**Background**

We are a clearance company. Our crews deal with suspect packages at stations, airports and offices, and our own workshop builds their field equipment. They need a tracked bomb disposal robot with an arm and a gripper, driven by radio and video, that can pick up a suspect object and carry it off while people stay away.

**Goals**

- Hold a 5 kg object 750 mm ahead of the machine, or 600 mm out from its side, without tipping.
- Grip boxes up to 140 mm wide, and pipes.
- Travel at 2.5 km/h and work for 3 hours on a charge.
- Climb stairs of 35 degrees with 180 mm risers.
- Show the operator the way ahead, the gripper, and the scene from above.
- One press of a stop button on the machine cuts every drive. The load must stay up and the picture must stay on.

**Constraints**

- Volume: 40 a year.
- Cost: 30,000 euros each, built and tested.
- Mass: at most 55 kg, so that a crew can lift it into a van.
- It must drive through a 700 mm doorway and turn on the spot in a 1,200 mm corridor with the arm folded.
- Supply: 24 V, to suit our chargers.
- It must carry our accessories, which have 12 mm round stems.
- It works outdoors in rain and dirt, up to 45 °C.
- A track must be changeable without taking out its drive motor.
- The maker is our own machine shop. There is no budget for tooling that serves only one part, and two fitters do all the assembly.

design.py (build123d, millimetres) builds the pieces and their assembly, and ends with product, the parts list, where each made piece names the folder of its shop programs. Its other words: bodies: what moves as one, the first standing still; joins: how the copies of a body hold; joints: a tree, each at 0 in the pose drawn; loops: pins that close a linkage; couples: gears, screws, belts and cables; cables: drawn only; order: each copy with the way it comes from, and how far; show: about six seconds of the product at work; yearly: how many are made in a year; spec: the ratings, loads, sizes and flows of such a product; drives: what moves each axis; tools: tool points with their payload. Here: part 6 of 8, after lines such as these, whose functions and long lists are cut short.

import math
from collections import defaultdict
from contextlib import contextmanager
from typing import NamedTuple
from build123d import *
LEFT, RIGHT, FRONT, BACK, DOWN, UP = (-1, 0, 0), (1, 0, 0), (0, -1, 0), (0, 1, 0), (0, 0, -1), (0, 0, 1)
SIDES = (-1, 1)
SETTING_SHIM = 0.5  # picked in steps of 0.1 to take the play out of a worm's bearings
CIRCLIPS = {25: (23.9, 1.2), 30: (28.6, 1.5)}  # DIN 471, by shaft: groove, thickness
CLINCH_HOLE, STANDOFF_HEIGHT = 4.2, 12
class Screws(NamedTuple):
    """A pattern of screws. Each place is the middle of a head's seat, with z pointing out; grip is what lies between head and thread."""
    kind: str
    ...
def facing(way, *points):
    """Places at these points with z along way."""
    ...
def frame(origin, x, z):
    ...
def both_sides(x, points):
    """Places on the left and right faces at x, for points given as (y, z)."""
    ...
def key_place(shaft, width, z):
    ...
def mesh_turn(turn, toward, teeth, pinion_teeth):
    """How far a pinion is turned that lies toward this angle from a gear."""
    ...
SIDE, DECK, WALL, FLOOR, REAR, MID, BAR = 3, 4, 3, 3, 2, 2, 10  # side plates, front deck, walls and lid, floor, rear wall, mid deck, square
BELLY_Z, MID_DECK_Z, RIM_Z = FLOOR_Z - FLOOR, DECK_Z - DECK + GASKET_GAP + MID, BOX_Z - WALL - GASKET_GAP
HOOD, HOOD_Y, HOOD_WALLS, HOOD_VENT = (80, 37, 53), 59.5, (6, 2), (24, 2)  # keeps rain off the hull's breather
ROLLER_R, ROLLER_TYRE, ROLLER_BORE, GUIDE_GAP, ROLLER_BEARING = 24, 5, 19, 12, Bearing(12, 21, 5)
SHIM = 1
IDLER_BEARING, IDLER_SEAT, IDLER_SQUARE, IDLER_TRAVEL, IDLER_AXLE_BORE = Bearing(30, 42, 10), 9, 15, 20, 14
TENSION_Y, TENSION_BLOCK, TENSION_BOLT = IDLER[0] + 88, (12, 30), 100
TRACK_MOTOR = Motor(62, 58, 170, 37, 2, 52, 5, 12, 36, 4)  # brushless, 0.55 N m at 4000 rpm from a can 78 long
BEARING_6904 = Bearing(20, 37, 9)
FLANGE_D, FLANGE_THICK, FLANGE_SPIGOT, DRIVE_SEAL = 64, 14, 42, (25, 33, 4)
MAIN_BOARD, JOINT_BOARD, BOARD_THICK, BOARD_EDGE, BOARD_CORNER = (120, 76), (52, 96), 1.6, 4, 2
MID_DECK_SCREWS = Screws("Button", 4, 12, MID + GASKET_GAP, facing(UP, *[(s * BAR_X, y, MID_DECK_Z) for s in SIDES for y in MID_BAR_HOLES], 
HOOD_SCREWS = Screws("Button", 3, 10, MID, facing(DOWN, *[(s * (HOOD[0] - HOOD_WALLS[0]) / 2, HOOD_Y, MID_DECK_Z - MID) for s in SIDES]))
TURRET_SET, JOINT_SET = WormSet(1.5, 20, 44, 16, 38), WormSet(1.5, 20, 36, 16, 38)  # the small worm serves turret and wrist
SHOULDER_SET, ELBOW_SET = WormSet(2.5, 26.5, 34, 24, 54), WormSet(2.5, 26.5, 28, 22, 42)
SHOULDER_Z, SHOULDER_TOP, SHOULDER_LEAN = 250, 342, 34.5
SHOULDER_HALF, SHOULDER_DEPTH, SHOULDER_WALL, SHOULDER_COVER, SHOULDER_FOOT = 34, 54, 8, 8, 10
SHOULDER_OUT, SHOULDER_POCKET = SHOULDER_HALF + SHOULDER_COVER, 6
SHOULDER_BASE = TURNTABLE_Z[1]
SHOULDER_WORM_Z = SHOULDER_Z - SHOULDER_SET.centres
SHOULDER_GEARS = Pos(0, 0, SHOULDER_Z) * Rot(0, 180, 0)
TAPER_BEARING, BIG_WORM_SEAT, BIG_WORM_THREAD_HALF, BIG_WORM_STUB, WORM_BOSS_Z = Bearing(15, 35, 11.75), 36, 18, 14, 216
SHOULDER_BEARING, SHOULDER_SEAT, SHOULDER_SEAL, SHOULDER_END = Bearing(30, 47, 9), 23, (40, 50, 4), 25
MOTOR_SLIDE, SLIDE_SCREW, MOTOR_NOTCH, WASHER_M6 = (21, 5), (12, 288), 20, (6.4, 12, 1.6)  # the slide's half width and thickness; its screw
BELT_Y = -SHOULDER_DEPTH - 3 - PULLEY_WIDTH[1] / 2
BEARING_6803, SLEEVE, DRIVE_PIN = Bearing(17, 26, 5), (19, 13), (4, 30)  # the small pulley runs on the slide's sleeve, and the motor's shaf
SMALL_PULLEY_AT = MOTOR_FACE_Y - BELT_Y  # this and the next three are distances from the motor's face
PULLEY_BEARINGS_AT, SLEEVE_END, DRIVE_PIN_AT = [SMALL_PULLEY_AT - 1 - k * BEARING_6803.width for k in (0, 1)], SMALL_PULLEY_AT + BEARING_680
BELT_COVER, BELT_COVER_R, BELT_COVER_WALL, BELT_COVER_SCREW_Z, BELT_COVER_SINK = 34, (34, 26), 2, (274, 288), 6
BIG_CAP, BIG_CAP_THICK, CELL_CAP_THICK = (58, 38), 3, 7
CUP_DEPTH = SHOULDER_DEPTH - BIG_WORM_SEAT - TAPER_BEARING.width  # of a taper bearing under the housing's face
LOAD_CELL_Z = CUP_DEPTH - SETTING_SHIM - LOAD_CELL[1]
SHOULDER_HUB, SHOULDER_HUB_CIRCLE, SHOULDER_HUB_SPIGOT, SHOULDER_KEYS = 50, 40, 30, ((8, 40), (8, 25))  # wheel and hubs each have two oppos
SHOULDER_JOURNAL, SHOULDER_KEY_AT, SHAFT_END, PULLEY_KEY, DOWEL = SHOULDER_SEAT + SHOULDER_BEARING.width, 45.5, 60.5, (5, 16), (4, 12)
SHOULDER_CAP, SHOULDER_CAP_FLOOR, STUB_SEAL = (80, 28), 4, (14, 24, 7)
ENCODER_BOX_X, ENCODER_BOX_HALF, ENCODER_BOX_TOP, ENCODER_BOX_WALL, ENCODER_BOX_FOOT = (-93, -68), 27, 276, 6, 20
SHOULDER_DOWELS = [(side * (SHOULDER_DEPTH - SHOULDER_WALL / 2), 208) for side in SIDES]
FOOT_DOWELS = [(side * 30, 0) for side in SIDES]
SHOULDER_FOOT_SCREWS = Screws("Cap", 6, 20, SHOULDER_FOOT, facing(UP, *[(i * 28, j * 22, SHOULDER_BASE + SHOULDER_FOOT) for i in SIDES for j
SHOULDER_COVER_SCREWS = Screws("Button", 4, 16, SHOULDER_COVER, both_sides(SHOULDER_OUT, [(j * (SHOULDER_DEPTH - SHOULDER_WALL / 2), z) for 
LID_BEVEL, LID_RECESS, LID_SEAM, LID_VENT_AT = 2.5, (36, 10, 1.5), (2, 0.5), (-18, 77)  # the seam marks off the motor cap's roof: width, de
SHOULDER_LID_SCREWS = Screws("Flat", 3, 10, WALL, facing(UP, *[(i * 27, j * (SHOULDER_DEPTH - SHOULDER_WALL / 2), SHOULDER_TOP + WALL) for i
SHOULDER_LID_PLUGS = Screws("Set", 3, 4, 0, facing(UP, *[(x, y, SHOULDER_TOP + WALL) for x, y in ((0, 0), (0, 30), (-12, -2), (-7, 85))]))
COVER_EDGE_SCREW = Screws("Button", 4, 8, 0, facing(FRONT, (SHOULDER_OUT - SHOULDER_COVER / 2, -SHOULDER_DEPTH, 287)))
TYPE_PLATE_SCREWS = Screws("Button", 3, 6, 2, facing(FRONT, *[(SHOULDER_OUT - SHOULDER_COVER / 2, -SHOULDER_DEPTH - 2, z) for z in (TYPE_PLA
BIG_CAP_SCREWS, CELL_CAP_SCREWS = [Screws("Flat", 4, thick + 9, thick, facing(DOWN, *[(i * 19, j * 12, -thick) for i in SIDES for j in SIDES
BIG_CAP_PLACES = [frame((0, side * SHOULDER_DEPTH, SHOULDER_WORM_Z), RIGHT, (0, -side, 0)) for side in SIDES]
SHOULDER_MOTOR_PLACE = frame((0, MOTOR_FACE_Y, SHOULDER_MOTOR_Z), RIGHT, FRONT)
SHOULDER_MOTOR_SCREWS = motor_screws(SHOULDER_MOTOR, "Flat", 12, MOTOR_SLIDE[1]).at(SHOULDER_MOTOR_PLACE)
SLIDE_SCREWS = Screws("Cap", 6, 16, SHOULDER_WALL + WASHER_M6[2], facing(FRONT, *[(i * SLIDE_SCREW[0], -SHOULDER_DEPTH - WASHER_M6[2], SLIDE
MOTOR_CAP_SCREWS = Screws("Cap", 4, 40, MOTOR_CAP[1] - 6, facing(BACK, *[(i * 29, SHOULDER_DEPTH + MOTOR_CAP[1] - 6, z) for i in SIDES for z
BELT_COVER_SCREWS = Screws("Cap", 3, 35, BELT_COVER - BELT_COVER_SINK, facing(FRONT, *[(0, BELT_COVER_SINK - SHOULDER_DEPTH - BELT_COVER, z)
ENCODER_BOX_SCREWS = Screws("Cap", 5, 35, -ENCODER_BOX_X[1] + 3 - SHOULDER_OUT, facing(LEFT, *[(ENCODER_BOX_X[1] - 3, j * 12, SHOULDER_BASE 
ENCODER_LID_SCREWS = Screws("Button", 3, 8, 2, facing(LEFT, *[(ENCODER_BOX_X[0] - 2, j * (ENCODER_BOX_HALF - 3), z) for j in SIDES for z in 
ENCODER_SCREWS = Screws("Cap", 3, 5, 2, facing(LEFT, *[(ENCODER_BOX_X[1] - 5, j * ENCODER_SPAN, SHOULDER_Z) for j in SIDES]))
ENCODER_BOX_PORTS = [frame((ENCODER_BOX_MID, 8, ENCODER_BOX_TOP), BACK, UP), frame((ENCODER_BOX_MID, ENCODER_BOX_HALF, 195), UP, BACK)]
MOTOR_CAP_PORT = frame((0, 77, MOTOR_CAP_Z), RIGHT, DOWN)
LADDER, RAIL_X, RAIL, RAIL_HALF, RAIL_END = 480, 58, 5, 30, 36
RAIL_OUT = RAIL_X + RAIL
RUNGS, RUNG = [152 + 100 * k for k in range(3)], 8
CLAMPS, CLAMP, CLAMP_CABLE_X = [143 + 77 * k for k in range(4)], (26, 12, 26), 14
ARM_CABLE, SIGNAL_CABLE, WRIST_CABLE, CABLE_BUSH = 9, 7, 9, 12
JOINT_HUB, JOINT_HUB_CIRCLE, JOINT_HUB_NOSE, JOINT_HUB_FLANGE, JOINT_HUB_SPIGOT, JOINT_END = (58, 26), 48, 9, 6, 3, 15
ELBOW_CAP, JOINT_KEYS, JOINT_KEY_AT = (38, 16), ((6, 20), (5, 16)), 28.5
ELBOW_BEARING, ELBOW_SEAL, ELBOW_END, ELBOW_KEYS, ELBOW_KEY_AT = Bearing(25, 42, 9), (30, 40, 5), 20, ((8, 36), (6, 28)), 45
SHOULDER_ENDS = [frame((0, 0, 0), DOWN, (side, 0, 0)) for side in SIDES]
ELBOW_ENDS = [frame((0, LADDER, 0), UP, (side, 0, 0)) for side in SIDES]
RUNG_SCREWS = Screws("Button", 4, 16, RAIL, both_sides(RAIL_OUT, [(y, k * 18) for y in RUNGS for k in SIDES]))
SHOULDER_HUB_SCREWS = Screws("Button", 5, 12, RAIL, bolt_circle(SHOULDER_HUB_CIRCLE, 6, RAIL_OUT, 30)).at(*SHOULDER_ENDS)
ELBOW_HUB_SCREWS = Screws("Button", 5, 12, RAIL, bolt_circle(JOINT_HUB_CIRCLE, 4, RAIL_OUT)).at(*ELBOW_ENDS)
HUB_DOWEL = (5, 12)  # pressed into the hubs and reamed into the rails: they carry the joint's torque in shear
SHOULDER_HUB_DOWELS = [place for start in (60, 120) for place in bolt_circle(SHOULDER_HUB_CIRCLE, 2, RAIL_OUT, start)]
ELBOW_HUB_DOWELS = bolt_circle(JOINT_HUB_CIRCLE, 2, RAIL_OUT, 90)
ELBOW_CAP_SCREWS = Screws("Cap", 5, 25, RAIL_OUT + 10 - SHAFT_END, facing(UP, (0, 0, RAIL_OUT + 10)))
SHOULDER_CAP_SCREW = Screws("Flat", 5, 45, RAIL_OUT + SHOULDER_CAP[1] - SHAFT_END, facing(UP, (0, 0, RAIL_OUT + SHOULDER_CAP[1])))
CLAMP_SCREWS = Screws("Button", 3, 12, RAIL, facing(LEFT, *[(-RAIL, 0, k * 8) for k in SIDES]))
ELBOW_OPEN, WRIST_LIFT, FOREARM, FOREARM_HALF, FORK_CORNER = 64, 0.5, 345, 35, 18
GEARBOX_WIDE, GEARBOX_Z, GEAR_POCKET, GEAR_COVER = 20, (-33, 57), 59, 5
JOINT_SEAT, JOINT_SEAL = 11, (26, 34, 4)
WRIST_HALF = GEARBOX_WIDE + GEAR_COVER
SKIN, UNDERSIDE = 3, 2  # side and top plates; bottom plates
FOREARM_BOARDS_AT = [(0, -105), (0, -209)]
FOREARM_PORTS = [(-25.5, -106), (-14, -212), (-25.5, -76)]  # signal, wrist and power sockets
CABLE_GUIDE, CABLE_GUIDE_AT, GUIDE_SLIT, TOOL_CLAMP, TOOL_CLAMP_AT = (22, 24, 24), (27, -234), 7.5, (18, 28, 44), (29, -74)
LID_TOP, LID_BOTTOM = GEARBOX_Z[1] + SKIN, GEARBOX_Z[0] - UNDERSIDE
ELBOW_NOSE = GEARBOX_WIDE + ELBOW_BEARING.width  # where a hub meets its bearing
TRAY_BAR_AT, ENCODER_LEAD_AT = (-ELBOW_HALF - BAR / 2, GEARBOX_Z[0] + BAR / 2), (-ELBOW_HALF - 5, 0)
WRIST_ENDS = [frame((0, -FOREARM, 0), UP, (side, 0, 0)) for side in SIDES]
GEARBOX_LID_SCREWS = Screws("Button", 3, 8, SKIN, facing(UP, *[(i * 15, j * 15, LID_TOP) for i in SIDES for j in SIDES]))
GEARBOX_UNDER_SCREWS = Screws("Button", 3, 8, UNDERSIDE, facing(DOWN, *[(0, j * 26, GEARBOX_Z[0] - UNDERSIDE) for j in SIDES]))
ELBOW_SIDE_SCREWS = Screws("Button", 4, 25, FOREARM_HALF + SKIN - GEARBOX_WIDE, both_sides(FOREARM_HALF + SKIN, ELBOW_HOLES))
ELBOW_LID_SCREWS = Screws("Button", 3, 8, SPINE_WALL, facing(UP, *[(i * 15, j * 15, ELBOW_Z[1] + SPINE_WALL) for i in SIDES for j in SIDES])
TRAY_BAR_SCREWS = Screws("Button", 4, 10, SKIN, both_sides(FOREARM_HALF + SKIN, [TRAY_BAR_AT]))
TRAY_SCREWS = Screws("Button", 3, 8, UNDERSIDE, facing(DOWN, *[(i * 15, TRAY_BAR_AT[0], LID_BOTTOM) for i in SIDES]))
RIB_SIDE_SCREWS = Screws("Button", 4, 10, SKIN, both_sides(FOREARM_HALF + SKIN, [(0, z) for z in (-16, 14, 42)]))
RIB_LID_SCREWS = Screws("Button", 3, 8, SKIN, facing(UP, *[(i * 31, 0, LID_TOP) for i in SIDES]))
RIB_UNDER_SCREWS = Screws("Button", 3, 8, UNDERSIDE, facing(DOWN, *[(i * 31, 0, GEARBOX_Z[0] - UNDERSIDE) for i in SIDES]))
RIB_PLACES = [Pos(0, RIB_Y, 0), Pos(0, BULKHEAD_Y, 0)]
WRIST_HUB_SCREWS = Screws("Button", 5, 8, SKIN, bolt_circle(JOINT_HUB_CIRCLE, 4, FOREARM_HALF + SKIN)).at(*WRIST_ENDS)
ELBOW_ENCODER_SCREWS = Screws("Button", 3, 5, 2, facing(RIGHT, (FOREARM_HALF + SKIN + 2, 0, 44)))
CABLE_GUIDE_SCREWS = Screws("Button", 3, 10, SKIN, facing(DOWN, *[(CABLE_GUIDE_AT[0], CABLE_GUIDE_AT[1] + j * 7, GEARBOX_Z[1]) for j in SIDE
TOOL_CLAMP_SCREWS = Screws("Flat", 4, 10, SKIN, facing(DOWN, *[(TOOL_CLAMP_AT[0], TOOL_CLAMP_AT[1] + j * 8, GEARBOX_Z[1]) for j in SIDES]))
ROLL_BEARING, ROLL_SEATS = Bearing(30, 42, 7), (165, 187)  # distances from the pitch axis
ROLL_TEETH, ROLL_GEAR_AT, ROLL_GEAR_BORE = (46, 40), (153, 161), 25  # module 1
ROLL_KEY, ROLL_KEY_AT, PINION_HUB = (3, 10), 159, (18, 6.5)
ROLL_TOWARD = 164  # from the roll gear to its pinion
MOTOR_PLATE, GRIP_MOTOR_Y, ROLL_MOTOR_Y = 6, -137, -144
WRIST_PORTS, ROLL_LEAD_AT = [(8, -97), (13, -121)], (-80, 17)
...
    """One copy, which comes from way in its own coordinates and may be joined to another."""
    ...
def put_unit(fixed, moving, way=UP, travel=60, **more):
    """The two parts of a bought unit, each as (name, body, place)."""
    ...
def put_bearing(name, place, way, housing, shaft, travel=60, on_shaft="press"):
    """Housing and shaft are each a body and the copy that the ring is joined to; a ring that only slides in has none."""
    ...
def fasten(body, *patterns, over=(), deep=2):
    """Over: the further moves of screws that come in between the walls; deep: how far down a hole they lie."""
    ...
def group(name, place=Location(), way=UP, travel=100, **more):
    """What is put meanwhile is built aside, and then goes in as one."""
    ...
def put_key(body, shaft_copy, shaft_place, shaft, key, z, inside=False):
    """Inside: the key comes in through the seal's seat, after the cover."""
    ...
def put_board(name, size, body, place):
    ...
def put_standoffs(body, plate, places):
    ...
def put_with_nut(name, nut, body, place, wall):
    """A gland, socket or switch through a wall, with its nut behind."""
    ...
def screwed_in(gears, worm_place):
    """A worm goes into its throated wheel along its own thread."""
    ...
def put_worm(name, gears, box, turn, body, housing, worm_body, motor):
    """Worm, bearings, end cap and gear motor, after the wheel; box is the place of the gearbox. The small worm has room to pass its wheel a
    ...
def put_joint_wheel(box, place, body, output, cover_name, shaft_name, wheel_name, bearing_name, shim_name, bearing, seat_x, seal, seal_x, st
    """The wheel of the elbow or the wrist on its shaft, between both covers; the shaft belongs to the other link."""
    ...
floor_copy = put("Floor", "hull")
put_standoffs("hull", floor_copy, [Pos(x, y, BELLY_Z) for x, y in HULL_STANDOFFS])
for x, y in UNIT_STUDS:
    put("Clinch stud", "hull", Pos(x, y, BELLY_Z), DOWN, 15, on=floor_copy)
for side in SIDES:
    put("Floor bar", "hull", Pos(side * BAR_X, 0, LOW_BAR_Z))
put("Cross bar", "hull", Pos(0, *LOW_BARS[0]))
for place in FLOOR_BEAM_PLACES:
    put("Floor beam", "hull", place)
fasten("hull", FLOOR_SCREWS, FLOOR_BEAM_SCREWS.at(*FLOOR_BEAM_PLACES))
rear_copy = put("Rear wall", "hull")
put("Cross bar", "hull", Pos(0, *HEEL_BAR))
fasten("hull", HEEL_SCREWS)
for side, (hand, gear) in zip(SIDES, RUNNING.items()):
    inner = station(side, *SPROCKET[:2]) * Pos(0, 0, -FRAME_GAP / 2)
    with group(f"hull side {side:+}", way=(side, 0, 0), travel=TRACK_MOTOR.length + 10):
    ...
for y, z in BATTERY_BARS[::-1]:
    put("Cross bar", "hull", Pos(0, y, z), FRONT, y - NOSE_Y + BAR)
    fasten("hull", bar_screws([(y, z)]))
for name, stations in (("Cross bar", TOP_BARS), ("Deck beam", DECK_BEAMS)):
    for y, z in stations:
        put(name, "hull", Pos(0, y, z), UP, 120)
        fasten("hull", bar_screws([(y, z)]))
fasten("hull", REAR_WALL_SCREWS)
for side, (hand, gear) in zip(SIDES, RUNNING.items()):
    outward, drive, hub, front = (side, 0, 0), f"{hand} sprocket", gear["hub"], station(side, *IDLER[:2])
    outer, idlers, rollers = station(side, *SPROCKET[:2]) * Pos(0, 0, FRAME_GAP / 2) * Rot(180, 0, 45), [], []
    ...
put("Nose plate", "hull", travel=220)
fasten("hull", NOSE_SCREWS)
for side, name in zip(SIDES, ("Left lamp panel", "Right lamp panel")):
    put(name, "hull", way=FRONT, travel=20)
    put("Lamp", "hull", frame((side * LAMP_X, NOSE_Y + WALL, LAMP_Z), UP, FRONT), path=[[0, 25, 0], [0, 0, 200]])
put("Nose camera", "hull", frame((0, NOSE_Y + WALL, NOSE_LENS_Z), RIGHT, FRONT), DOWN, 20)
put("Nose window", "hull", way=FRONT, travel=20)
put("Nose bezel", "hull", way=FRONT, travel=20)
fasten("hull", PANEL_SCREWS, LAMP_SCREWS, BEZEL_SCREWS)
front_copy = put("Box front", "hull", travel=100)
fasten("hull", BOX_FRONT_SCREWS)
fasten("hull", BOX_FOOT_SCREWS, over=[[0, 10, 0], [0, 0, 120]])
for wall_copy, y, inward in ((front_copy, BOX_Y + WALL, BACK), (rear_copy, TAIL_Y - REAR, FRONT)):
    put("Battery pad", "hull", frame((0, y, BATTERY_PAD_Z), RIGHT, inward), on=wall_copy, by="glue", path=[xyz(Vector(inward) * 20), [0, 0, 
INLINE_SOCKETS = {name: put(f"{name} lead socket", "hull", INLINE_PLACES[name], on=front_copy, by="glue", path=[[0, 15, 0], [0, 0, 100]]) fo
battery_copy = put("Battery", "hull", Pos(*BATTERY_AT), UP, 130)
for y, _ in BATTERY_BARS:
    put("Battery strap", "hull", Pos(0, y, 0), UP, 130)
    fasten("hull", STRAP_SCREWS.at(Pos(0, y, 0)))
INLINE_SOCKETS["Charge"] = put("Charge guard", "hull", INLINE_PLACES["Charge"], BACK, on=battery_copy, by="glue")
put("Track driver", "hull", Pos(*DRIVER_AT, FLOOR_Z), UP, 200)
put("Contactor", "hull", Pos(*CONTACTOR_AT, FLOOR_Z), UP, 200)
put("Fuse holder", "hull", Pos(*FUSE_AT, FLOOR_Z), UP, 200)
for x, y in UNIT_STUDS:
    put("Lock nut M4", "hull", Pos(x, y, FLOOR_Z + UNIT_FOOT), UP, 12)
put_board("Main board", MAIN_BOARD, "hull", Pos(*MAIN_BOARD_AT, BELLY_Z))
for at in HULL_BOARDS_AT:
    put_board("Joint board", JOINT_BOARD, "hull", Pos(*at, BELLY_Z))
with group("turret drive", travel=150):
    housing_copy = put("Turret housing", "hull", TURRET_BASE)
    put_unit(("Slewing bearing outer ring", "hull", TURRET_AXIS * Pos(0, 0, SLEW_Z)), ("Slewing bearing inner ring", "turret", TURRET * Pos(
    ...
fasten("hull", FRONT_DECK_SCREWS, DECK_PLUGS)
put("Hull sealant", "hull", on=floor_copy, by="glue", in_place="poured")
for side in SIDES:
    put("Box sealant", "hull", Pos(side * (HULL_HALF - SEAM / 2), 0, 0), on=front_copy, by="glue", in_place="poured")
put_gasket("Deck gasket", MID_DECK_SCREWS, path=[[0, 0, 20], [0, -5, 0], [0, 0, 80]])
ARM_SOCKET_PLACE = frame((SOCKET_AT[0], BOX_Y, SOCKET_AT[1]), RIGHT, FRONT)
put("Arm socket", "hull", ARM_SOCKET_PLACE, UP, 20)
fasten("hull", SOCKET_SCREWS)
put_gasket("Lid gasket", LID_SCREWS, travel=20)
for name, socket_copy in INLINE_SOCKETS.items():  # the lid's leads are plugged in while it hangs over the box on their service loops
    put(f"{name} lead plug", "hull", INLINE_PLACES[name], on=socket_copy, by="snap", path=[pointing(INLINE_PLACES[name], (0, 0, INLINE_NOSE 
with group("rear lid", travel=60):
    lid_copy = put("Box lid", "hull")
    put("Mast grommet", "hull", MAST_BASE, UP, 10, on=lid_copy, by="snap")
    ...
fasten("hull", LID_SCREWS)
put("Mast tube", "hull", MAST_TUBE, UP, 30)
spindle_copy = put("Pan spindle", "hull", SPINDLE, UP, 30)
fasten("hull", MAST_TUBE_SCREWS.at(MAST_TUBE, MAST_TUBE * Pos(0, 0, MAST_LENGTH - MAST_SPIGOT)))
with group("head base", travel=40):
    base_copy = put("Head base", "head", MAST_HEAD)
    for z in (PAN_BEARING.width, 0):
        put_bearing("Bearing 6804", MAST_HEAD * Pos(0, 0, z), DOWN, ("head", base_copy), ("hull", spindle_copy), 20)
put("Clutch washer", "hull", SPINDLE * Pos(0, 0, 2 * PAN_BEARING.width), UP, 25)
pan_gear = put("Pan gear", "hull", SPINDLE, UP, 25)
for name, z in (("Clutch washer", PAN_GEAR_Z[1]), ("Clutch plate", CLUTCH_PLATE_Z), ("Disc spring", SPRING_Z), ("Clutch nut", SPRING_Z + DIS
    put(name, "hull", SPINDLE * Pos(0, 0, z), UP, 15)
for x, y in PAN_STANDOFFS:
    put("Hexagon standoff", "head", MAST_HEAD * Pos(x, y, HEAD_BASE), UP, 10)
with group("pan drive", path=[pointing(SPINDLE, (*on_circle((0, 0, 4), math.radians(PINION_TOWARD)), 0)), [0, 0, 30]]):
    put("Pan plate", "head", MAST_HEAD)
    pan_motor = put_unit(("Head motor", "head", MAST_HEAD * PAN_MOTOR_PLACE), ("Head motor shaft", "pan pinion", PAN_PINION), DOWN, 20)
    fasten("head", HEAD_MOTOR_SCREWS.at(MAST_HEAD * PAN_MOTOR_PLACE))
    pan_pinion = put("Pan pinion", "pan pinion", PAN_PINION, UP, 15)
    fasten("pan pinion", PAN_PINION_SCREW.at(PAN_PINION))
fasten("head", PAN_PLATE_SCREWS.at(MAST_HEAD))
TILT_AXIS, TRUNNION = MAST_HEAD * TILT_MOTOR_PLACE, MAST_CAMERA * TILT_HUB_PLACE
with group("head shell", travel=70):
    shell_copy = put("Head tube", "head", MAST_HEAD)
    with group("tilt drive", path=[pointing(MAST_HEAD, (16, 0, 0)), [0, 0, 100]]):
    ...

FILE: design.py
fasten("head", HEAD_BASE_SCREWS.at(MAST_HEAD))
with group("head top", travel=80):
    put("Head top", "head", MAST_HEAD)
    put("Radio", "head", MAST_HEAD * RADIO_PLACE, DOWN, 10)
    fasten("head", RADIO_SCREWS.at(MAST_HEAD))
    ANTENNA_PLACE = MAST_HEAD * Pos(*ANTENNA_AT, HEAD[2]) * Rot(0, 0, -HEAD_TURN)
    put_unit(("Antenna base", "head", ANTENNA_PLACE), ("Antenna", "head", ANTENNA_PLACE * Pos(0, 0, ANTENNA_KNUCKLE)), UP, 15)
fasten("head", HEAD_TOP_SCREWS.at(MAST_HEAD))
put("Head sealant", "head", MAST_HEAD * Pos(0, 0, HEAD[2]), on=shell_copy, by="glue", in_place="poured")
with group("mast camera", MAST_CAMERA, LEFT, 20):
    put("Camera inner end", "camera", MAST_CAMERA)
    put("Tilt hub", "camera", TRUNNION, UP, 25)
    fasten("camera", TILT_HUB_SCREWS.at(TRUNNION))
    shell_copy = put("Camera tube", "camera", MAST_CAMERA, LEFT, 12)
    put("Camera window", "camera", MAST_CAMERA, on=shell_copy, by="glue", path=[pointing(MAST_CAMERA, (0, 3, 0)), pointing(MAST_CAMERA, (-85, 0, 0))])
    put("Mast camera", "camera", MAST_CAMERA, LEFT, 85)
    put("Cable grommet", "camera", MAST_CAMERA * CAMERA_GROMMET, UP, 10, on=shell_copy, by="snap")
    put("Camera outer end", "camera", MAST_CAMERA * CAMERA_ENDS[1], LEFT, 12)
    fasten("camera", CAMERA_END_SCREWS.at(*[MAST_CAMERA * end for end in CAMERA_ENDS]), CAMERA_MODULE_SCREWS.at(MAST_CAMERA))
    for x, way in ((0, RIGHT), (-CAMERA_BOX[0], LEFT)):
        put("Camera sealant", "camera", MAST_CAMERA * frame((x, 0, 0), BACK, way), on=shell_copy, by="glue", in_place="poured")
fasten("camera", TILT_HUB_SET_SCREW.at(TRUNNION), deep=22)

# ------------------------------------------------------------------------ shoulder
for x, y in FOOT_DOWELS:
    put("Dowel 4x12", "turret", TURRET * Pos(x, y, SHOULDER_BASE - DOWEL[1] / 2), UP, 12, on=table_copy)
put("Cable seal", "turret", TURRET, UP, 15)
frame_copy = put("Shoulder frame", "turret", TURRET, UP, 20)
fasten("turret", SHOULDER_FOOT_SCREWS.at(TURRET))
for place in both_sides(SHOULDER_HALF - DOWEL[1] / 2, SHOULDER_DOWELS):
    put("Dowel 4x12", "turret", TURRET * place, UP, 12, on=frame_copy)
SHOULDER_WHEEL = TURRET * SHOULDER_GEARS * SHOULDER_SET.wheel_place(-SHOULDER_LEAN)
left_end, right_end = [UPPER_ARM * end for end in SHOULDER_ENDS]
KEYED_SIDES, shaft_copy, cover_copies = (right_end, right_end * Rot(0, 0, 180)), "Shoulder shaft-1", []
for end, name in ((left_end, "Left shoulder cover"), (right_end, "Right shoulder cover")):
    if end is right_end:
        with group("shoulder wheel", right_end, UP, 125):
            put("Shoulder shaft", "ladder", right_end)
            for place in KEYED_SIDES:
                put_key("ladder", shaft_copy, place, SHOULDER_BEARING.bore, SHOULDER_KEYS[0], 0)
            shoulder_wheel = put("Shoulder wheel", "ladder", SHOULDER_WHEEL, UP, 110)
            for place in (left_end, right_end):
                put("Shim 30x38x1", "ladder", place * Pos(0, 0, SHOULDER_SEAT - SHIM), UP, 65)
    with group(name.lower(), end, UP, 65):
        cover_copies.append(put(name, "turret", TURRET))
        put_bearing("Bearing 6906", end * Pos(0, 0, SHOULDER_SEAT), DOWN, ("turret", cover_copies[-1]), ("ladder", shaft_copy), 15)
fasten("turret", SHOULDER_COVER_SCREWS.at(TURRET))
for side, end, cover_copy in zip(SIDES, (left_end, right_end), cover_copies):
    for place in KEYED_SIDES:
        put_key("ladder", shaft_copy, place, SHOULDER_END, SHOULDER_KEYS[1], side * SHOULDER_KEY_AT, inside=True)
    put("Seal 40x50x4", "turret", end * Pos(0, 0, SHOULDER_OUT - SHOULDER_SEAL[2]), UP, 50, on=cover_copy)
    with group(f"shoulder hub {side:+}", end, UP, 55):
        hub_copy = put("Shoulder hub", "ladder", end)
        for place in SHOULDER_HUB_DOWELS:
            put("Dowel 5x12", "ladder", end * place * Pos(0, 0, -HUB_DOWEL[1]), UP, 12, on=hub_copy)
BIG_WORM = TURRET * SHOULDER_GEARS * SHOULDER_SET.worm_place(-SHOULDER_LEAN)
shoulder_worm = put("Shoulder worm", "shoulder worm", BIG_WORM, DOWN, 110, **screwed_in(SHOULDER_SET, BIG_WORM))
LOAD_CELL_PLACE = TURRET * BIG_CAP_PLACES[1] * Pos(0, 0, LOAD_CELL_Z)
for place, name, screws in zip(BIG_CAP_PLACES, ("Sealed worm cap", "Load cell cap"), (BIG_CAP_SCREWS, CELL_CAP_SCREWS)):
    cup = TURRET * place * Pos(0, 0, CUP_DEPTH)
    put_bearing("Taper bearing", cup, DOWN, ("turret", None), ("shoulder worm", shoulder_worm), 45)
    if name == "Load cell cap":
        put("Shim 25x35x0.5", "turret", cup * Pos(0, 0, -SETTING_SHIM), DOWN, 15)
        put("Load cell", "turret", LOAD_CELL_PLACE, DOWN, 15)
    put(name, "turret", TURRET * place, DOWN, 35)
    fasten("turret", screws.at(TURRET * place))
put("Seal 14x24x7", "turret", TURRET * BIG_CAP_PLACES[0] * Pos(0, 0, STUB_SEAL[2] - BIG_CAP_THICK) * Rot(180, 0, 0), UP, 30, on="Sealed worm cap-1")
put_key("shoulder worm", shoulder_worm, BIG_WORM, BIG_WORM_STUB, PULLEY_KEY, BELT_Y)
SMALL_PULLEY = TURRET * SHOULDER_MOTOR_PLACE * Rot(0, 0, SMALL_PULLEY_TURN)
with group("shoulder motor", travel=70):
    put("Motor slide", "turret", TURRET * SHOULDER_MOTOR_PLACE)
    shoulder_motor = put_unit(("Shoulder motor", "turret", TURRET * SHOULDER_MOTOR_PLACE), ("Shoulder motor shaft", "shoulder motor", SMALL_PULLEY), DOWN, 50)
    fasten("turret", SHOULDER_MOTOR_SCREWS.at(TURRET))
    with group("small pulley", SMALL_PULLEY, UP, 35):
        small_pulley = put("Small pulley", "shoulder motor", SMALL_PULLEY * Pos(0, 0, SMALL_PULLEY_AT))
        for at in PULLEY_BEARINGS_AT:
            put_bearing("Bearing 6803", SMALL_PULLEY * Pos(0, 0, at), DOWN, ("shoulder motor", small_pulley), ("turret", None), 20)
    put("Dowel 4x30", "shoulder motor", SMALL_PULLEY * frame((-DRIVE_PIN[1] / 2, 0, DRIVE_PIN_AT), UP, RIGHT), UP, 40, on=small_pulley)
for place in SLIDE_SCREWS.at(TURRET).places:
    put("Washer M6", "turret", place * Pos(0, 0, -WASHER_M6[2]), UP, 5)
fasten("turret", SLIDE_SCREWS.at(TURRET))
large_pulley = put("Large pulley", "shoulder worm", BIG_WORM * Pos(0, 0, BELT_Y), DOWN, 30)
fasten("shoulder worm", Screws("Set", 4, 8, 0, facing(LEFT, (-BIG_WORM_STUB / 2 - 8, 0, BELT_Y))).at(BIG_WORM), deep=15)
belt_copy = put("Shoulder belt", "turret", TURRET * frame((0, BELT_Y, SHOULDER_WORM_Z), RIGHT, FRONT), in_place="wound")
put("Type plate", "turret", TURRET, FRONT, 10)
put("Belt cover", "turret", TURRET, FRONT, BELT_COVER + 3)
put("Motor cap", "turret", TURRET, BACK, 40)
fasten("turret", *[screws.at(TURRET) for screws in (TYPE_PLATE_SCREWS, COVER_EDGE_SCREW, BELT_COVER_SCREWS, MOTOR_CAP_SCREWS)])
put("Cable gland", "turret", TURRET * MOTOR_CAP_PORT, UP, 12)
put("Shoulder lid", "turret", TURRET, UP, 10)
fasten("turret", SHOULDER_LID_SCREWS.at(TURRET), SHOULDER_LID_PLUGS.at(TURRET))
put("Vent plug", "turret", TURRET * Pos(*LID_VENT_AT, SHOULDER_TOP + WALL), UP, 10)

# ------------------------------------------------------------------------ ladder link: the left rail first, the right one after the forearm
CLAMP_PLACES = [UPPER_ARM * Pos(RAIL_OUT, y, 0) for y in CLAMPS]
CLIP_PLACES = [UPPER_ARM * frame((-RAIL_OUT, y, CLAMP_SCREWS.places[1].position.Z), UP, LEFT) for y in CLAMPS[2:]]


def put_rail(side):
    on_side = lambda screws: screws._replace(places=[place for place in screws.places if place.position.X * side > 0]).at(UPPER_ARM)
    with group(f"rail {side:+}", UPPER_ARM, (side, 0, 0), 30):
        put("Rail", "ladder", UPPER_ARM * Pos(0 if side > 0 else -RAIL_X - RAIL_OUT, 0, 0))
        for place in CLIP_PLACES if side < 0 else ():
            put("P-clip", "ladder", place, UP, 10)
            fasten("ladder", CLAMP_SCREWS._replace(places=facing(DOWN, (0, 0, -RAIL))).at(place))
            put("Clip nut", "ladder", place * Pos(0, 0, 1.6), UP, 10)
        for place in CLAMP_PLACES if side > 0 else ():
            clamp_copy = put("Cable clamp", "ladder", place, RIGHT, 10)
            put("Cable bush", "ladder", place * frame((CLAMP_CABLE_X, -CLAMP[1] / 2, 0), RIGHT, BACK), UP, 15, on=clamp_copy)
            fasten("ladder", CLAMP_SCREWS.at(place), Screws("Set", 5, 6, 0, facing(UP, (CLAMP_CABLE_X, 0, 6 + CABLE_BUSH / 2))).at(place))
    fasten("ladder", on_side(SHOULDER_HUB_SCREWS))
    return on_side


left_screws = put_rail(-1)
for y in RUNGS:
    put("Rung", "ladder", UPPER_ARM * Pos(0, y, 0), RIGHT, 20)
fasten("ladder", left_screws(RUNG_SCREWS))

# ------------------------------------------------------------------------ forearm, wrist and gripper, built on the bench
ROLL_SHAFT, SCREW_SPIN = GRIPPER * ALONG, -360 * ((SCREW_LEAD / 2 - NUT_Y) / SCREW_LEAD % 1)
LEAD_SCREW_PLACE = ROLL_SHAFT * Rot(0, 0, SCREW_SPIN)
ROLL_PINION = WRIST * ROLL_MOTOR_PLACE * Rot(0, 0, mesh_turn(-GRIPPER_ROLL, ROLL_TOWARD, *ROLL_TEETH))

with group("outer arm", FORE_ARM, RIGHT, 20):
    housing_copy = put("Elbow frame", "forearm", FORE_ARM)
    elbow_wheel = put_joint_wheel(FORE_ARM, FORE_ARM * ELBOW_SET.wheel_place(ELBOW_OPEN), "forearm", "ladder", "Elbow cover", "Elbow shaft", "Elbow wheel", "Bearing 6905", "Shim 25x35x1",
                                  bearing=ELBOW_BEARING, seat_x=GEARBOX_WIDE, seal=ELBOW_SEAL, seal_x=FOREARM_HALF, stub=ELBOW_END, keys=ELBOW_KEYS, key_at=ELBOW_KEY_AT)
    elbow_worm, elbow_motor = put_worm("Elbow worm", ELBOW_SET, FORE_ARM, ELBOW_OPEN, "forearm", housing_copy, "elbow worm", "Elbow motor")
    with group("wrist", WRIST, FRONT, 20):
        housing_copy = put("Gear frame", "wrist", WRIST)
        wrist_wheel = put_joint_wheel(WRIST, WRIST * JOINT_SET.wheel_place(WRIST_LIFT), "wrist", "forearm", "Gear cover", "Wrist shaft", "Joint wheel", "Bearing 6904", "Shim 20x28x1",
                                      bearing=BEARING_6904, seat_x=JOINT_SEAT, seal=JOINT_SEAL, seal_x=WRIST_HALF, stub=JOINT_END, keys=JOINT_KEYS, key_at=JOINT_KEY_AT)
        wrist_worm, wrist_motor = put_worm("Small worm", JOINT_SET, WRIST, WRIST_LIFT, "wrist", housing_copy, "wrist worm", "Wrist motor")
        put("Right wrist side", "wrist", WRIST, RIGHT, 20)
        with group("roll unit", WRIST, LEFT, 20):
            block_copy = put("Roll block", "wrist", WRIST)
            with group("roll shaft", ROLL_SHAFT, UP, 55):  # the bearings are pressed on while the shaft stands on its end; plate and spacer then push their outer rings home
                roll_shaft = put("Roll shaft", "gripper", ROLL_SHAFT)
                put("Roll plate", "wrist", WRIST, BACK, 55)
                for at in ROLL_SEATS[::-1]:
                    put_bearing("Bearing 6806", ROLL_SHAFT * Pos(0, 0, at), DOWN, ("wrist", block_copy), ("gripper", roll_shaft), 50)
                    if at == ROLL_SEATS[1]:
                        put("Roll spacer", "wrist", WRIST * ALONG * Pos(0, 0, ROLL_SEATS[0] + ROLL_BEARING.width), DOWN, 45)
            fasten("wrist", ROLL_PLATE_SCREWS.at(WRIST))
            put("Key 3x10", "gripper", ROLL_SHAFT * key_place(ROLL_GEAR_BORE, ROLL_KEY[0], ROLL_KEY_AT), on=roll_shaft, path=[pointing(ROLL_SHAFT, (2.5, 0, 0)), pointing(ROLL_SHAFT, (0, 0, -20))])
            roll_gear = put("Roll gear", "gripper", ROLL_SHAFT, DOWN, 20)
            put("Circlip 25", "gripper", ROLL_SHAFT * Pos(0, 0, ROLL_GEAR_AT[0] - CIRCLIPS[ROLL_GEAR_BORE][1]), DOWN, 10, on=roll_shaft, by="snap")
            put_unit(("Thrust bearing housing washer", "gripper", ROLL_SHAFT * Pos(0, 0, THRUST_AT + THRUST_BEARING.width / 2)),
                     ("Thrust bearing shaft washer", "lead screw", LEAD_SCREW_PLACE * Pos(0, 0, THRUST_AT)), DOWN, 95)
            lead_screw = put("Lead screw", "lead screw", LEAD_SCREW_PLACE, DOWN, 175)
            with group("grip drive", WRIST, BACK, 25):
                put("Grip motor plate", "wrist", WRIST)
                grip_motor = put_unit(("Grip motor", "wrist", WRIST * GRIP_MOTOR_PLACE), ("Grip motor shaft", "lead screw", LEAD_SCREW_PLACE * Pos(0, 0, -GRIP_MOTOR_Y)), DOWN, 25)
                fasten("wrist", SMALL_MOTOR_SCREWS.at(WRIST * GRIP_MOTOR_PLACE))
        with group("roll drive", WRIST, LEFT, 30):
            put("Left wrist side", "wrist", WRIST)
            with group("roll motor", WRIST, LEFT, 20):
                put("Roll motor plate", "wrist", WRIST)
                roll_motor = put_unit(("Roll motor", "wrist", WRIST * ROLL_MOTOR_PLACE), ("Roll motor shaft", "roll pinion", ROLL_PINION), DOWN, 25)
                fasten("wrist", SMALL_MOTOR_SCREWS.at(WRIST * ROLL_MOTOR_PLACE))
                roll_pinion = put("Roll pinion", "roll pinion", ROLL_PINION, UP, 20)
                fasten("roll pinion", ROLL_PINION_SCREW.at(ROLL_PINION))
            fasten("wrist", ROLL_MOTOR_PLATE_SCREWS.at(WRIST))
        fasten("wrist", *[screws.at(WRIST) for screws in (WRIST_SIDE_SCREWS, ROLL_BLOCK_SCREWS, GRIP_PLATE_SCREWS)])
        with group("roll cover", WRIST, LEFT, 45):
            put("Roll cover", "wrist", WRIST)
            put_with_nut("Vent plug", "Vent nut", "wrist", WRIST * VENT_PLUG, SKIN)
        put("Wrist underside", "wrist", WRIST, DOWN, 10)
        fasten("wrist", *[screws.at(WRIST) for screws in (ROLL_COVER_SCREWS, GEARBOX_UNDER_SCREWS, ROLL_UNDER_SCREWS)])
        WRIST_SOCKETS = [WRIST * Pos(x, y, SOCKET_BOX_TOP) for x, y in WRIST_PORTS]
        with group("wrist lid", WRIST, UP, 20):
            lid_copy = put("Wrist lid", "wrist", WRIST)
            put("Post foot", "wrist", WRIST, UP, 10)
            fasten("wrist", POST_FOOT_SCREWS.at(WRIST))
        with group("socket box", WRIST, UP, 20):
            put("Socket box", "wrist", WRIST)
            for place, names in zip(WRIST_SOCKETS, (("Wrist socket", "Wrist socket nut"), ("Signal socket", "Socket nut"))):
                put_with_nut(*names, "wrist", place, SKIN)
        fasten("wrist", *[screws.at(WRIST) for screws in (GEARBOX_LID_SCREWS, ROLL_LID_SCREWS, SOCKET_BOX_SCREWS)])
        put("Wrist sealant", "wrist", WRIST, on=lid_copy, by="glue", in_place="poured")
        POST = WRIST * POST_FRAME
        with group("arm camera", POST, FRONT, 20):
            put("Camera post", "wrist", POST)
            put_unit(("Arm camera", "wrist", POST * TAB_FRAME), ("Arm camera face", "wrist", POST * TAB_FRAME * Pos(0, ARM_CAMERA[0] / 2, ARM_CAMERA_AT + ARM_CAMERA[1] - 3)), BACK, 10)
            fasten("wrist", ARM_CAMERA_SCREWS.at(POST * TAB_FRAME))
        fasten("wrist", POST_SCREWS.at(POST))
        WRIST_PLUG = WRIST_SOCKETS[0] * Rot(0, 0, 5)
        put("Wrist plug", "wrist", WRIST_PLUG, UP, 15)
        put("Straight plug", "wrist", WRIST_SOCKETS[1], UP, 15)
        for end in WRIST_ENDS:
            put("Joint hub", "forearm", FORE_ARM * end * Pos(0, 0, GEARBOX_WIDE), UP, 25)
    for place, name in zip(RIB_PLACES, ("Forearm rib", "Forearm bulkhead")):
        put(name, "forearm", FORE_ARM * place, UP, 100)
    put("Tray bar", "forearm", FORE_ARM, DOWN, 30)
    for side, name in zip(SIDES, ("Left forearm side", "Right forearm side")):
        side_copy = put(name, "forearm", FORE_ARM, (side, 0, 0), 45)
    fasten("forearm", ELBOW_SIDE_SCREWS.at(FORE_ARM), TRAY_BAR_SCREWS.at(FORE_ARM), RIB_SIDE_SCREWS.at(*[FORE_ARM * place for place in RIB_PLACES]), WRIST_HUB_SCREWS.at(FORE_ARM))
    encoder = put_unit(("Elbow encoder", "forearm", FORE_ARM * frame((FOREARM_HALF + SKIN, 0, 0), UP, RIGHT)), ("Elbow encoder rotor", "ladder", UPPER_ARM * ELBOW_ENDS[1] * Pos(0, 0, FOREARM_HALF + SKIN + 0.5)), UP, 30)
    fasten("forearm", ELBOW_ENCODER_SCREWS.at(FORE_ARM))
    put("Lead sealant", "forearm", FORE_ARM * facing(RIGHT, (FOREARM_HALF, *ENCODER_LEAD_AT))[0], on=side_copy, by="glue", in_place="poured")
    FOREARM_SOCKETS = [FORE_ARM * Pos(x, y, LID_TOP) * Rot(0, 0, turn) for (x, y), turn in zip(FOREARM_PORTS, (135, 180, 65))]
    with group("forearm lid", FORE_ARM, UP, 20):
        lid_copy = put("Forearm lid", "forearm", FORE_ARM)
        for name in ("Cable guide", "Tool clamp"):
            put(name, "forearm", FORE_ARM, UP, 10)
        fasten("forearm", CABLE_GUIDE_SCREWS.at(FORE_ARM), TOOL_CLAMP_SCREWS.at(FORE_ARM))
        for place, names in zip(FOREARM_SOCKETS, (("Signal socket", "Socket nut"), ("Wrist socket", "Wrist socket nut"), ("Power socket", "Socket nut"))):
            put_with_nut(*names, "forearm", place, SKIN)
    fasten("forearm", ELBOW_LID_SCREWS.at(FORE_ARM), RIB_LID_SCREWS.at(*[FORE_ARM * place for place in RIB_PLACES]))
    with group("forearm tray", FORE_ARM, DOWN, 65):  # every lead is plugged into its board while the tray hangs so far below, on the leads' service loops
        tray_copy = put("Forearm tray", "forearm", FORE_ARM)
        put_standoffs("forearm", tray_copy, [FORE_ARM * Pos(x, y, LID_BOTTOM) for x, y in FOREARM_STANDOFFS])
        for at in FOREARM_BOARDS_AT:
            put_board("Joint board", JOINT_BOARD, "forearm", FORE_ARM * Pos(*at, LID_BOTTOM))
    fasten("forearm", TRAY_SCREWS.at(FORE_ARM), RIB_UNDER_SCREWS.at(*[FORE_ARM * place for place in RIB_PLACES]))
    put("Forearm sealant", "forearm", FORE_ARM, on=lid_copy, by="glue", in_place="poured")
    for place, name in zip(FOREARM_SOCKETS, ("Angled plug", "Wrist plug", "Power plug")):
        put(name, "forearm", place, UP, 15)
    put("Wing screw", "forearm", FORE_ARM * Pos(*TOOL_CLAMP_AT, LID_TOP + TOOL_CLAMP[2]), UP, 25)
    for side, end in zip(SIDES, ELBOW_ENDS):
        with group(f"elbow hub {side:+}", UPPER_ARM * end, UP, 35):
            hub_copy = put("Elbow hub", "ladder", UPPER_ARM * end * Pos(0, 0, ELBOW_NOSE))
            for place in ELBOW_HUB_DOWELS:
                put("Dowel 5x12", "ladder", UPPER_ARM * end * place * Pos(0, 0, -RAIL - JOINT_HUB_FLANGE), UP, 12, on=hub_copy)
    JOINS.append([encoder[1], hub_copy, "glue"])
right_screws = put_rail(1)
fasten("ladder", right_screws(RUNG_SCREWS), ELBOW_HUB_SCREWS.at(UPPER_ARM))
for end in ELBOW_ENDS:
    put("Elbow cap", "ladder", UPPER_ARM * end, UP, 10)
    fasten("ladder", ELBOW_CAP_SCREWS.at(UPPER_ARM * end))
put("Cap spacer", "ladder", right_end * Pos(0, 0, SHAFT_END), UP, 10)
put("Shoulder cap", "ladder", right_end, UP, 30)
fasten("ladder", SHOULDER_CAP_SCREW.at(right_end))
put("Encoder box", "turret", TURRET, LEFT, 20)
fasten("turret", ENCODER_BOX_SCREWS.at(TURRET), over=[pointing(TURRET, (-25, 0, 0)), [0, 0, 150]])
encoder = put_unit(("Shoulder encoder", "turret", TURRET * frame((ENCODER_BOX_X[1] - WALL, 0, SHOULDER_Z), BACK, LEFT)), ("Shoulder encoder rotor", "ladder", left_end * Pos(0, 0, WALL - ENCODER_BOX_X[1] + 0.5)), UP, 30)
JOINS.append([encoder[1], "Shoulder shaft-1", "glue"])
fasten("turret", ENCODER_SCREWS.at(TURRET))
put("Encoder lid", "turret", TURRET, LEFT, 10)
fasten("turret", ENCODER_LID_SCREWS.at(TURRET))
SIGNAL_PORT, ENCODER_GLAND = [TURRET * port for port in ENCODER_BOX_PORTS]
put("Signal socket", "turret", SIGNAL_PORT, UP, 12)
put("Angled plug", "turret", SIGNAL_PORT, UP, 15)
put("Cable gland", "turret", ENCODER_GLAND, path=[pointing(ENCODER_GLAND, (0, 0, 12)), pointing(TURRET, (-30, 0, 150))])

# ------------------------------------------------------------------------ gripper
NUT_PLACE = ROLL_SHAFT * Pos(0, 0, -NUT_Y)
gripper_nut = put("Gripper nut", "nut", NUT_PLACE, UP, 40, lead=SCREW_LEAD, at=xyz(NUT_PLACE.position))
put("Nose block", "gripper", GRIPPER, FRONT, 25)
put("Tip washer", "lead screw", LEAD_SCREW_PLACE * Pos(0, 0, NOSE_BLOCK[1] + LINK_PLAY), UP, 12)
put("Tip nut", "lead screw", LEAD_SCREW_PLACE * Pos(0, 0, NOSE_BLOCK[1] + LINK_PLAY + 1), UP, 12)
HANDS = {"left": GRIPPER * Rot(0, 180, 0), "right": GRIPPER}
PADS = []
for hand, place in HANDS.items():
    link_z, body = FINGER_THICK / 2 + LINK_PLAY, f"{hand} drive link"
    with group(f"{hand} finger", place, RIGHT, 20):
        jaw_copy = put("Jaw", f"{hand} jaw", place)
        PADS.append(put("Jaw pad", f"{hand} jaw", place, LEFT, 10))
        for y in (JAW_TIP, JAW_TIP + JAW_LENGTH - JAW_LAND):
            put("Jaw cushion", f"{hand} jaw", place * Pos(0, y, 0), LEFT, 10, on=PADS[-1], by="glue")
        fasten(f"{hand} jaw", JAW_SCREWS.at(place))
        for name, link_body, x in zip(("Finger", "Parallel link"), (f"{hand} finger", f"{hand} parallel link"), PIVOTS_X):
            put(name, link_body, place, BACK, 20)
            put("Dowel 5x18", f"{hand} jaw", place * Pos(x + FINGER_SPLAY, JAW_PIN_Y, -JAW_CHEEK), UP, 25, on=jaw_copy)
            for flip in (Location(), Rot(180, 0, 0)):
                put("Pivot bush", "gripper", place * Pos(x, PIVOT_Y, 0) * flip, UP, 12)
    with group(body, place, DOWN, 25):
        link_copy = put("Drive link", body, place * Pos(0, 0, -link_z - DRIVE_LINK_THICK))
        pins = [put("Dowel 5x22", body, place * Pos(*at, -11), UP, 12, on=link_copy) for at in ((NUT_PIN, NUT_Y), CRANK)]
    link_copy = put("Drive link", body, place * Pos(0, 0, link_z), UP, 12)
    JOINS.extend([link_copy, pin, "press"] for pin in pins)
for place in HANDS.values():
    put("Gripper plate", "gripper", place, UP, 15)
fasten("gripper", *[screws.at(GRIPPER) for screws in (SHAFT_PLATE_SCREWS, NOSE_BLOCK_SCREWS, PIVOT_SCREWS)])
for place in PIVOT_SCREWS.at(GRIPPER).places:
    put("Lock nut M4", "gripper", place * Pos(0, 0, -PIVOT_SCREWS.grip) * Rot(180, 0, 0), UP, 12)

# ------------------------------------------------------------------------ the mid deck closes last, when every lead is on its board; it slides in under the ladder
with group("mid deck", path=[[0, 0, 5], [0, -15, 0], [0, 0, 90], [400, 0, 0]]):
    put("Mid deck", "hull")
    put_with_nut("Vent plug", "Vent nut", "hull", Pos(0, HOOD_Y, MID_DECK_Z), MID)
    put("Deck hood", "hull", travel=15)
    fasten("hull", HOOD_SCREWS)
fasten("hull", MID_DECK_SCREWS, deep=90)
put("Arm plug", "hull", ARM_SOCKET_PLACE, UP, 15)


def copies(name, piece):
    return [place * piece for place in PLACES[name]]


if __name__ == "__main__":
    assembly = Compound(children=[
        *copies("Floor", make_floor()),  # Floor

        *copies("Floor bar", make_floor_bar()),  # Floor bar
        *copies("Floor beam", make_floor_beam()),  # Floor beam
        *copies("Cross bar", make_cross_bar()),  # Cross bar
        *copies("Side plate", make_side_plate()),  # Side plate
        *copies("Deck beam", make_deck_beam()),  # Deck beam
        *copies("Front bar", make_front_bar()),  # Front bar
        *copies("Mid bar", make_mid_bar()),  # Mid bar
        *copies("Lid bar", make_lid_bar()),  # Lid bar
        *copies("Corner bar", make_corner_bar()),  # Corner bar
        *copies("Drive shaft", make_drive_shaft()),  # Drive shaft
        *copies("Bearing flange", make_bearing_flange()),  # Bearing flange
        *copies("Sprocket drum", make_sprocket_drum()),  # Sprocket drum
        *copies("Sprocket disc", make_sprocket_disc()),  # Sprocket disc
        *copies("Axle", make_axle()),  # Axle
        *copies("Tension block", make_tension_block()),  # Tension block
        *copies("Ramp runner", make_ramp_runner()),  # Ramp runner
        *copies("Idler axle", make_idler_axle()),  # Idler axle
        *copies("Idler", make_idler()),  # Idler
        *copies("Roller", make_roller()),  # Roller
        *copies("Outer plate", make_outer_plate()),  # Outer plate
        *copies("Hub cap", make_hub_cap()),  # Hub cap
        *copies("Handle ferrule", make_handle_ferrule()),  # Handle ferrule
        *copies("Handle", make_handle()),  # Handle
        *copies("Nose plate", make_nose_plate()),  # Nose plate
        *copies("Left lamp panel", make_left_lamp_panel()),  # Left lamp panel
        *copies("Right lamp panel", make_right_lamp_panel()),  # Right lamp panel
        *copies("Nose window", make_nose_window()),  # Nose window
        *copies("Nose bezel", make_nose_bezel()),  # Nose bezel
        *copies("Rear wall", make_rear_wall()),  # Rear wall
        *copies("Box front", make_box_front()),  # Box front
        *copies("Battery strap", make_battery_strap()),  # Battery strap
        *copies("Main board", make_main_board()),  # Main board
        *copies("Joint board", make_joint_board()),  # Joint board
        *copies("Turret housing", make_turret_housing()),  # Turret housing
        *copies("Small worm", make_small_worm()),  # Small worm
        *copies("Worm end cap", make_worm_end_cap()),  # Worm end cap
        *copies("Motor flange", make_motor_flange()),  # Motor flange
        *copies("Wheel carrier", make_wheel_carrier()),  # Wheel carrier
        *copies("Turret wheel", make_turret_wheel()),  # Turret wheel
        *copies("Turret cover", make_turret_cover()),  # Turret cover
        *copies("Front deck", make_front_deck()),  # Front deck
        *copies("Turntable", make_turntable()),  # Turntable
        *copies("Deck gasket", make_deck_gasket()),  # Deck gasket
        *copies("Mid deck", make_mid_deck()),  # Mid deck
        *copies("Deck hood", make_deck_hood()),  # Deck hood
        *copies("Lid gasket", make_lid_gasket()),  # Lid gasket
        *copies("Box lid", make_box_lid()),  # Box lid
        *copies("Mast foot", make_mast_foot()),  # Mast foot
        *copies("Mast tube", make_mast_tube()),  # Mast tube
        *copies("Pan spindle", make_pan_spindle()),  # Pan spindle
        *copies("Head base", make_head_base()),  # Head base
        *copies("Pan gear", make_pan_gear()),  # Pan gear
        *copies("Clutch plate", make_clutch_plate()),  # Clutch plate
        *copies("Pan plate", make_pan_plate()),  # Pan plate
        *copies("Pan pinion", make_pan_pinion()),  # Pan pinion
        *copies("Head tube", make_head_tube()),  # Head tube
        *copies("Tilt plate", make_tilt_plate()),  # Tilt plate
        *copies("Tilt housing", make_tilt_housing()),  # Tilt housing
        *copies("Head top", make_head_top()),  # Head top
        *copies("Camera inner end", make_camera_inner_end()),  # Camera inner end
        *copies("Tilt hub", make_tilt_hub()),  # Tilt hub
        *copies("Camera tube", make_camera_tube()),  # Camera tube
        *copies("Camera window", make_camera_window()),  # Camera window
        *copies("Camera outer end", make_camera_outer_end()),  # Camera outer end
        *copies("Shoulder frame", make_shoulder_frame()),  # Shoulder frame
        *copies("Shoulder worm", make_shoulder_worm()),  # Shoulder worm
        *copies("Sealed worm cap", make_sealed_worm_cap()),  # Sealed worm cap
        *copies("Load cell cap", make_load_cell_cap()),  # Load cell cap
        *copies("Shoulder shaft", make_shoulder_shaft()),  # Shoulder shaft
        *copies("Shoulder wheel", make_shoulder_wheel()),  # Shoulder wheel
        *copies("Motor slide", make_motor_slide()),  # Motor slide
        *copies("Belt cover", make_belt_cover()),  # Belt cover
        *copies("Left shoulder cover", make_left_shoulder_cover()),  # Left shoulder cover
        *copies("Shoulder hub", make_shoulder_hub()),  # Shoulder hub
        *copies("Right shoulder cover", make_right_shoulder_cover()),  # Right shoulder cover
        *copies("Type plate", make_type_plate()),  # Type plate
        *copies("Motor cap", make_motor_cap()),  # Motor cap
        *copies("Shoulder lid", make_shoulder_lid()),  # Shoulder lid
        *copies("Rail", make_rail()),  # Rail
        *copies("Rung", make_rung()),  # Rung
        *copies("Elbow frame", make_elbow_frame()),  # Elbow frame
        *copies("Elbow cover", make_elbow_cover()),  # Elbow cover
        *copies("Elbow wheel", make_elbow_wheel()),  # Elbow wheel
        *copies("Elbow worm", make_elbow_worm()),  # Elbow worm
        *copies("Gear frame", make_gear_frame()),  # Gear frame
        *copies("Elbow shaft", make_elbow_shaft()),  # Elbow shaft
        *copies("Joint wheel", make_joint_wheel()),  # Joint wheel
        *copies("Gear cover", make_gear_cover()),  # Gear cover
        *copies("Wrist shaft", make_wrist_shaft()),  # Wrist shaft
        *copies("Right wrist side", make_right_wrist_side()),  # Right wrist side
        *copies("Roll block", make_roll_block()),  # Roll block
        *copies("Roll spacer", make_roll_spacer()),  # Roll spacer
        *copies("Roll plate", make_roll_plate()),  # Roll plate
        *copies("Roll shaft", make_roll_shaft()),  # Roll shaft
        *copies("Roll gear", make_roll_gear()),  # Roll gear
        *copies("Lead screw", make_lead_screw()),  # Lead screw
        *copies("Grip motor plate", make_grip_motor_plate()),  # Grip motor plate
        *copies("Left wrist side", make_left_wrist_side()),  # Left wrist side
        *copies("Roll motor plate", make_roll_motor_plate()),  # Roll motor plate
        *copies("Roll pinion", make_roll_pinion()),  # Roll pinion
        *copies("Roll cover", make_roll_cover()),  # Roll cover
        *copies("Wrist underside", make_wrist_underside()),  # Wrist underside
        *copies("Wrist lid", make_wrist_lid()),  # Wrist lid
        *copies("Socket box", make_socket_box()),  # Socket box
        *copies("Post foot", make_post_foot()),  # Post foot
        *copies("Camera post", make_camera_post()),  # Camera post
        *copies("Joint hub", make_joint_hub()),  # Joint hub
        *copies("Forearm rib", make_forearm_rib()),  # Forearm rib
        *copies("Forearm bulkhead", make_forearm_bulkhead()),  # Forearm bulkhead
        *copies("Tray bar", make_tray_bar()),  # Tray bar
        *copies("Left forearm side", make_left_forearm_side()),  # Left forearm side
        *copies("Right forearm side", make_right_forearm_side()),  # Right forearm side
        *copies("Forearm tray", make_forearm_tray()),  # Forearm tray
        *copies("Forearm lid", make_forearm_lid()),  # Forearm lid
        *copies("Cable guide", make_cable_guide()),  # Cable guide
        *copies("Tool clamp", make_tool_clamp()),  # Tool clamp
        *copies("Elbow hub", make_elbow_hub()),  # Elbow hub
        *copies("Cable clamp", make_cable_clamp()),  # Cable clamp
        *copies("Elbow cap", make_elbow_cap()),  # Elbow cap
        *copies("Cap spacer", make_cap_spacer()),  # Cap spacer
        *copies("Shoulder cap", make_shoulder_cap()),  # Shoulder cap
        *copies("Encoder box", make_encoder_box()),  # Encoder box
        *copies("Encoder lid", make_encoder_lid()),  # Encoder lid
        *copies("Gripper nut", make_gripper_nut()),  # Gripper nut
        *copies("Nose block", make_nose_block()),  # Nose block
        *copies("Jaw", make_jaw()),  # Jaw
        *copies("Jaw pad", make_jaw_pad()),  # Jaw pad
        *copies("Jaw cushion", make_jaw_cushion()),  # Jaw cushion
        *copies("Finger", make_finger()),  # Finger
        *copies("Pivot bush", make_pivot_bush()),  # Pivot bush
        *copies("Parallel link", make_parallel_link()),  # Parallel link
        *copies("Drive link", make_drive_link()),  # Drive link
        *copies("Gripper plate", make_gripper_plate()),  # Gripper plate
        *copies("Clinch standoff", make_ring(3, CLINCH_HOLE, STANDOFF_HEIGHT)),  # Clinch standoff
        *copies("Clinch stud", make_stud()),  # Clinch stud
        *copies("Bearing 6904 outer ring", make_outer_ring(BEARING_6904)),  # Bearing 6904 outer ring
        *copies("Bearing 6904 inner ring", make_inner_ring(BEARING_6904)),  # Bearing 6904 inner ring
        *copies("Seal 25x33x4", make_shaft_seal(*DRIVE_SEAL)),  # Seal 25x33x4
        *copies("Shim 26x37x1", make_ring(26, 37, SHIM)),  # Shim 26x37x1
        *copies("Track motor", make_gear_motor(TRACK_MOTOR)),  # Track motor
        *copies("Track motor shaft", make_motor_shaft(TRACK_MOTOR)),  # Track motor shaft
        *copies("Bearing 3806 outer ring", make_outer_ring(IDLER_BEARING)),  # Bearing 3806 outer ring
        *copies("Bearing 3806 inner ring", make_inner_ring(IDLER_BEARING)),  # Bearing 3806 inner ring
        *copies("Circlip 30", make_circlip(30)),  # Circlip 30
        *copies("Tension bolt", make_screw("Hex", 8, TENSION_BOLT)),  # Tension bolt
        *copies("Tension lock nut", make_nut(8, 13, 6.8)),  # Tension lock nut
        *copies("Track", make_track()),  # Track
        *copies("Bearing 6801 outer ring", make_outer_ring(ROLLER_BEARING)),  # Bearing 6801 outer ring
        *copies("Bearing 6801 inner ring", make_inner_ring(ROLLER_BEARING)),  # Bearing 6801 inner ring
        *copies("Shim 12x18x1", make_ring(12, 18, SHIM)),  # Shim 12x18x1
        *copies("Lamp", make_lamp()),  # Lamp
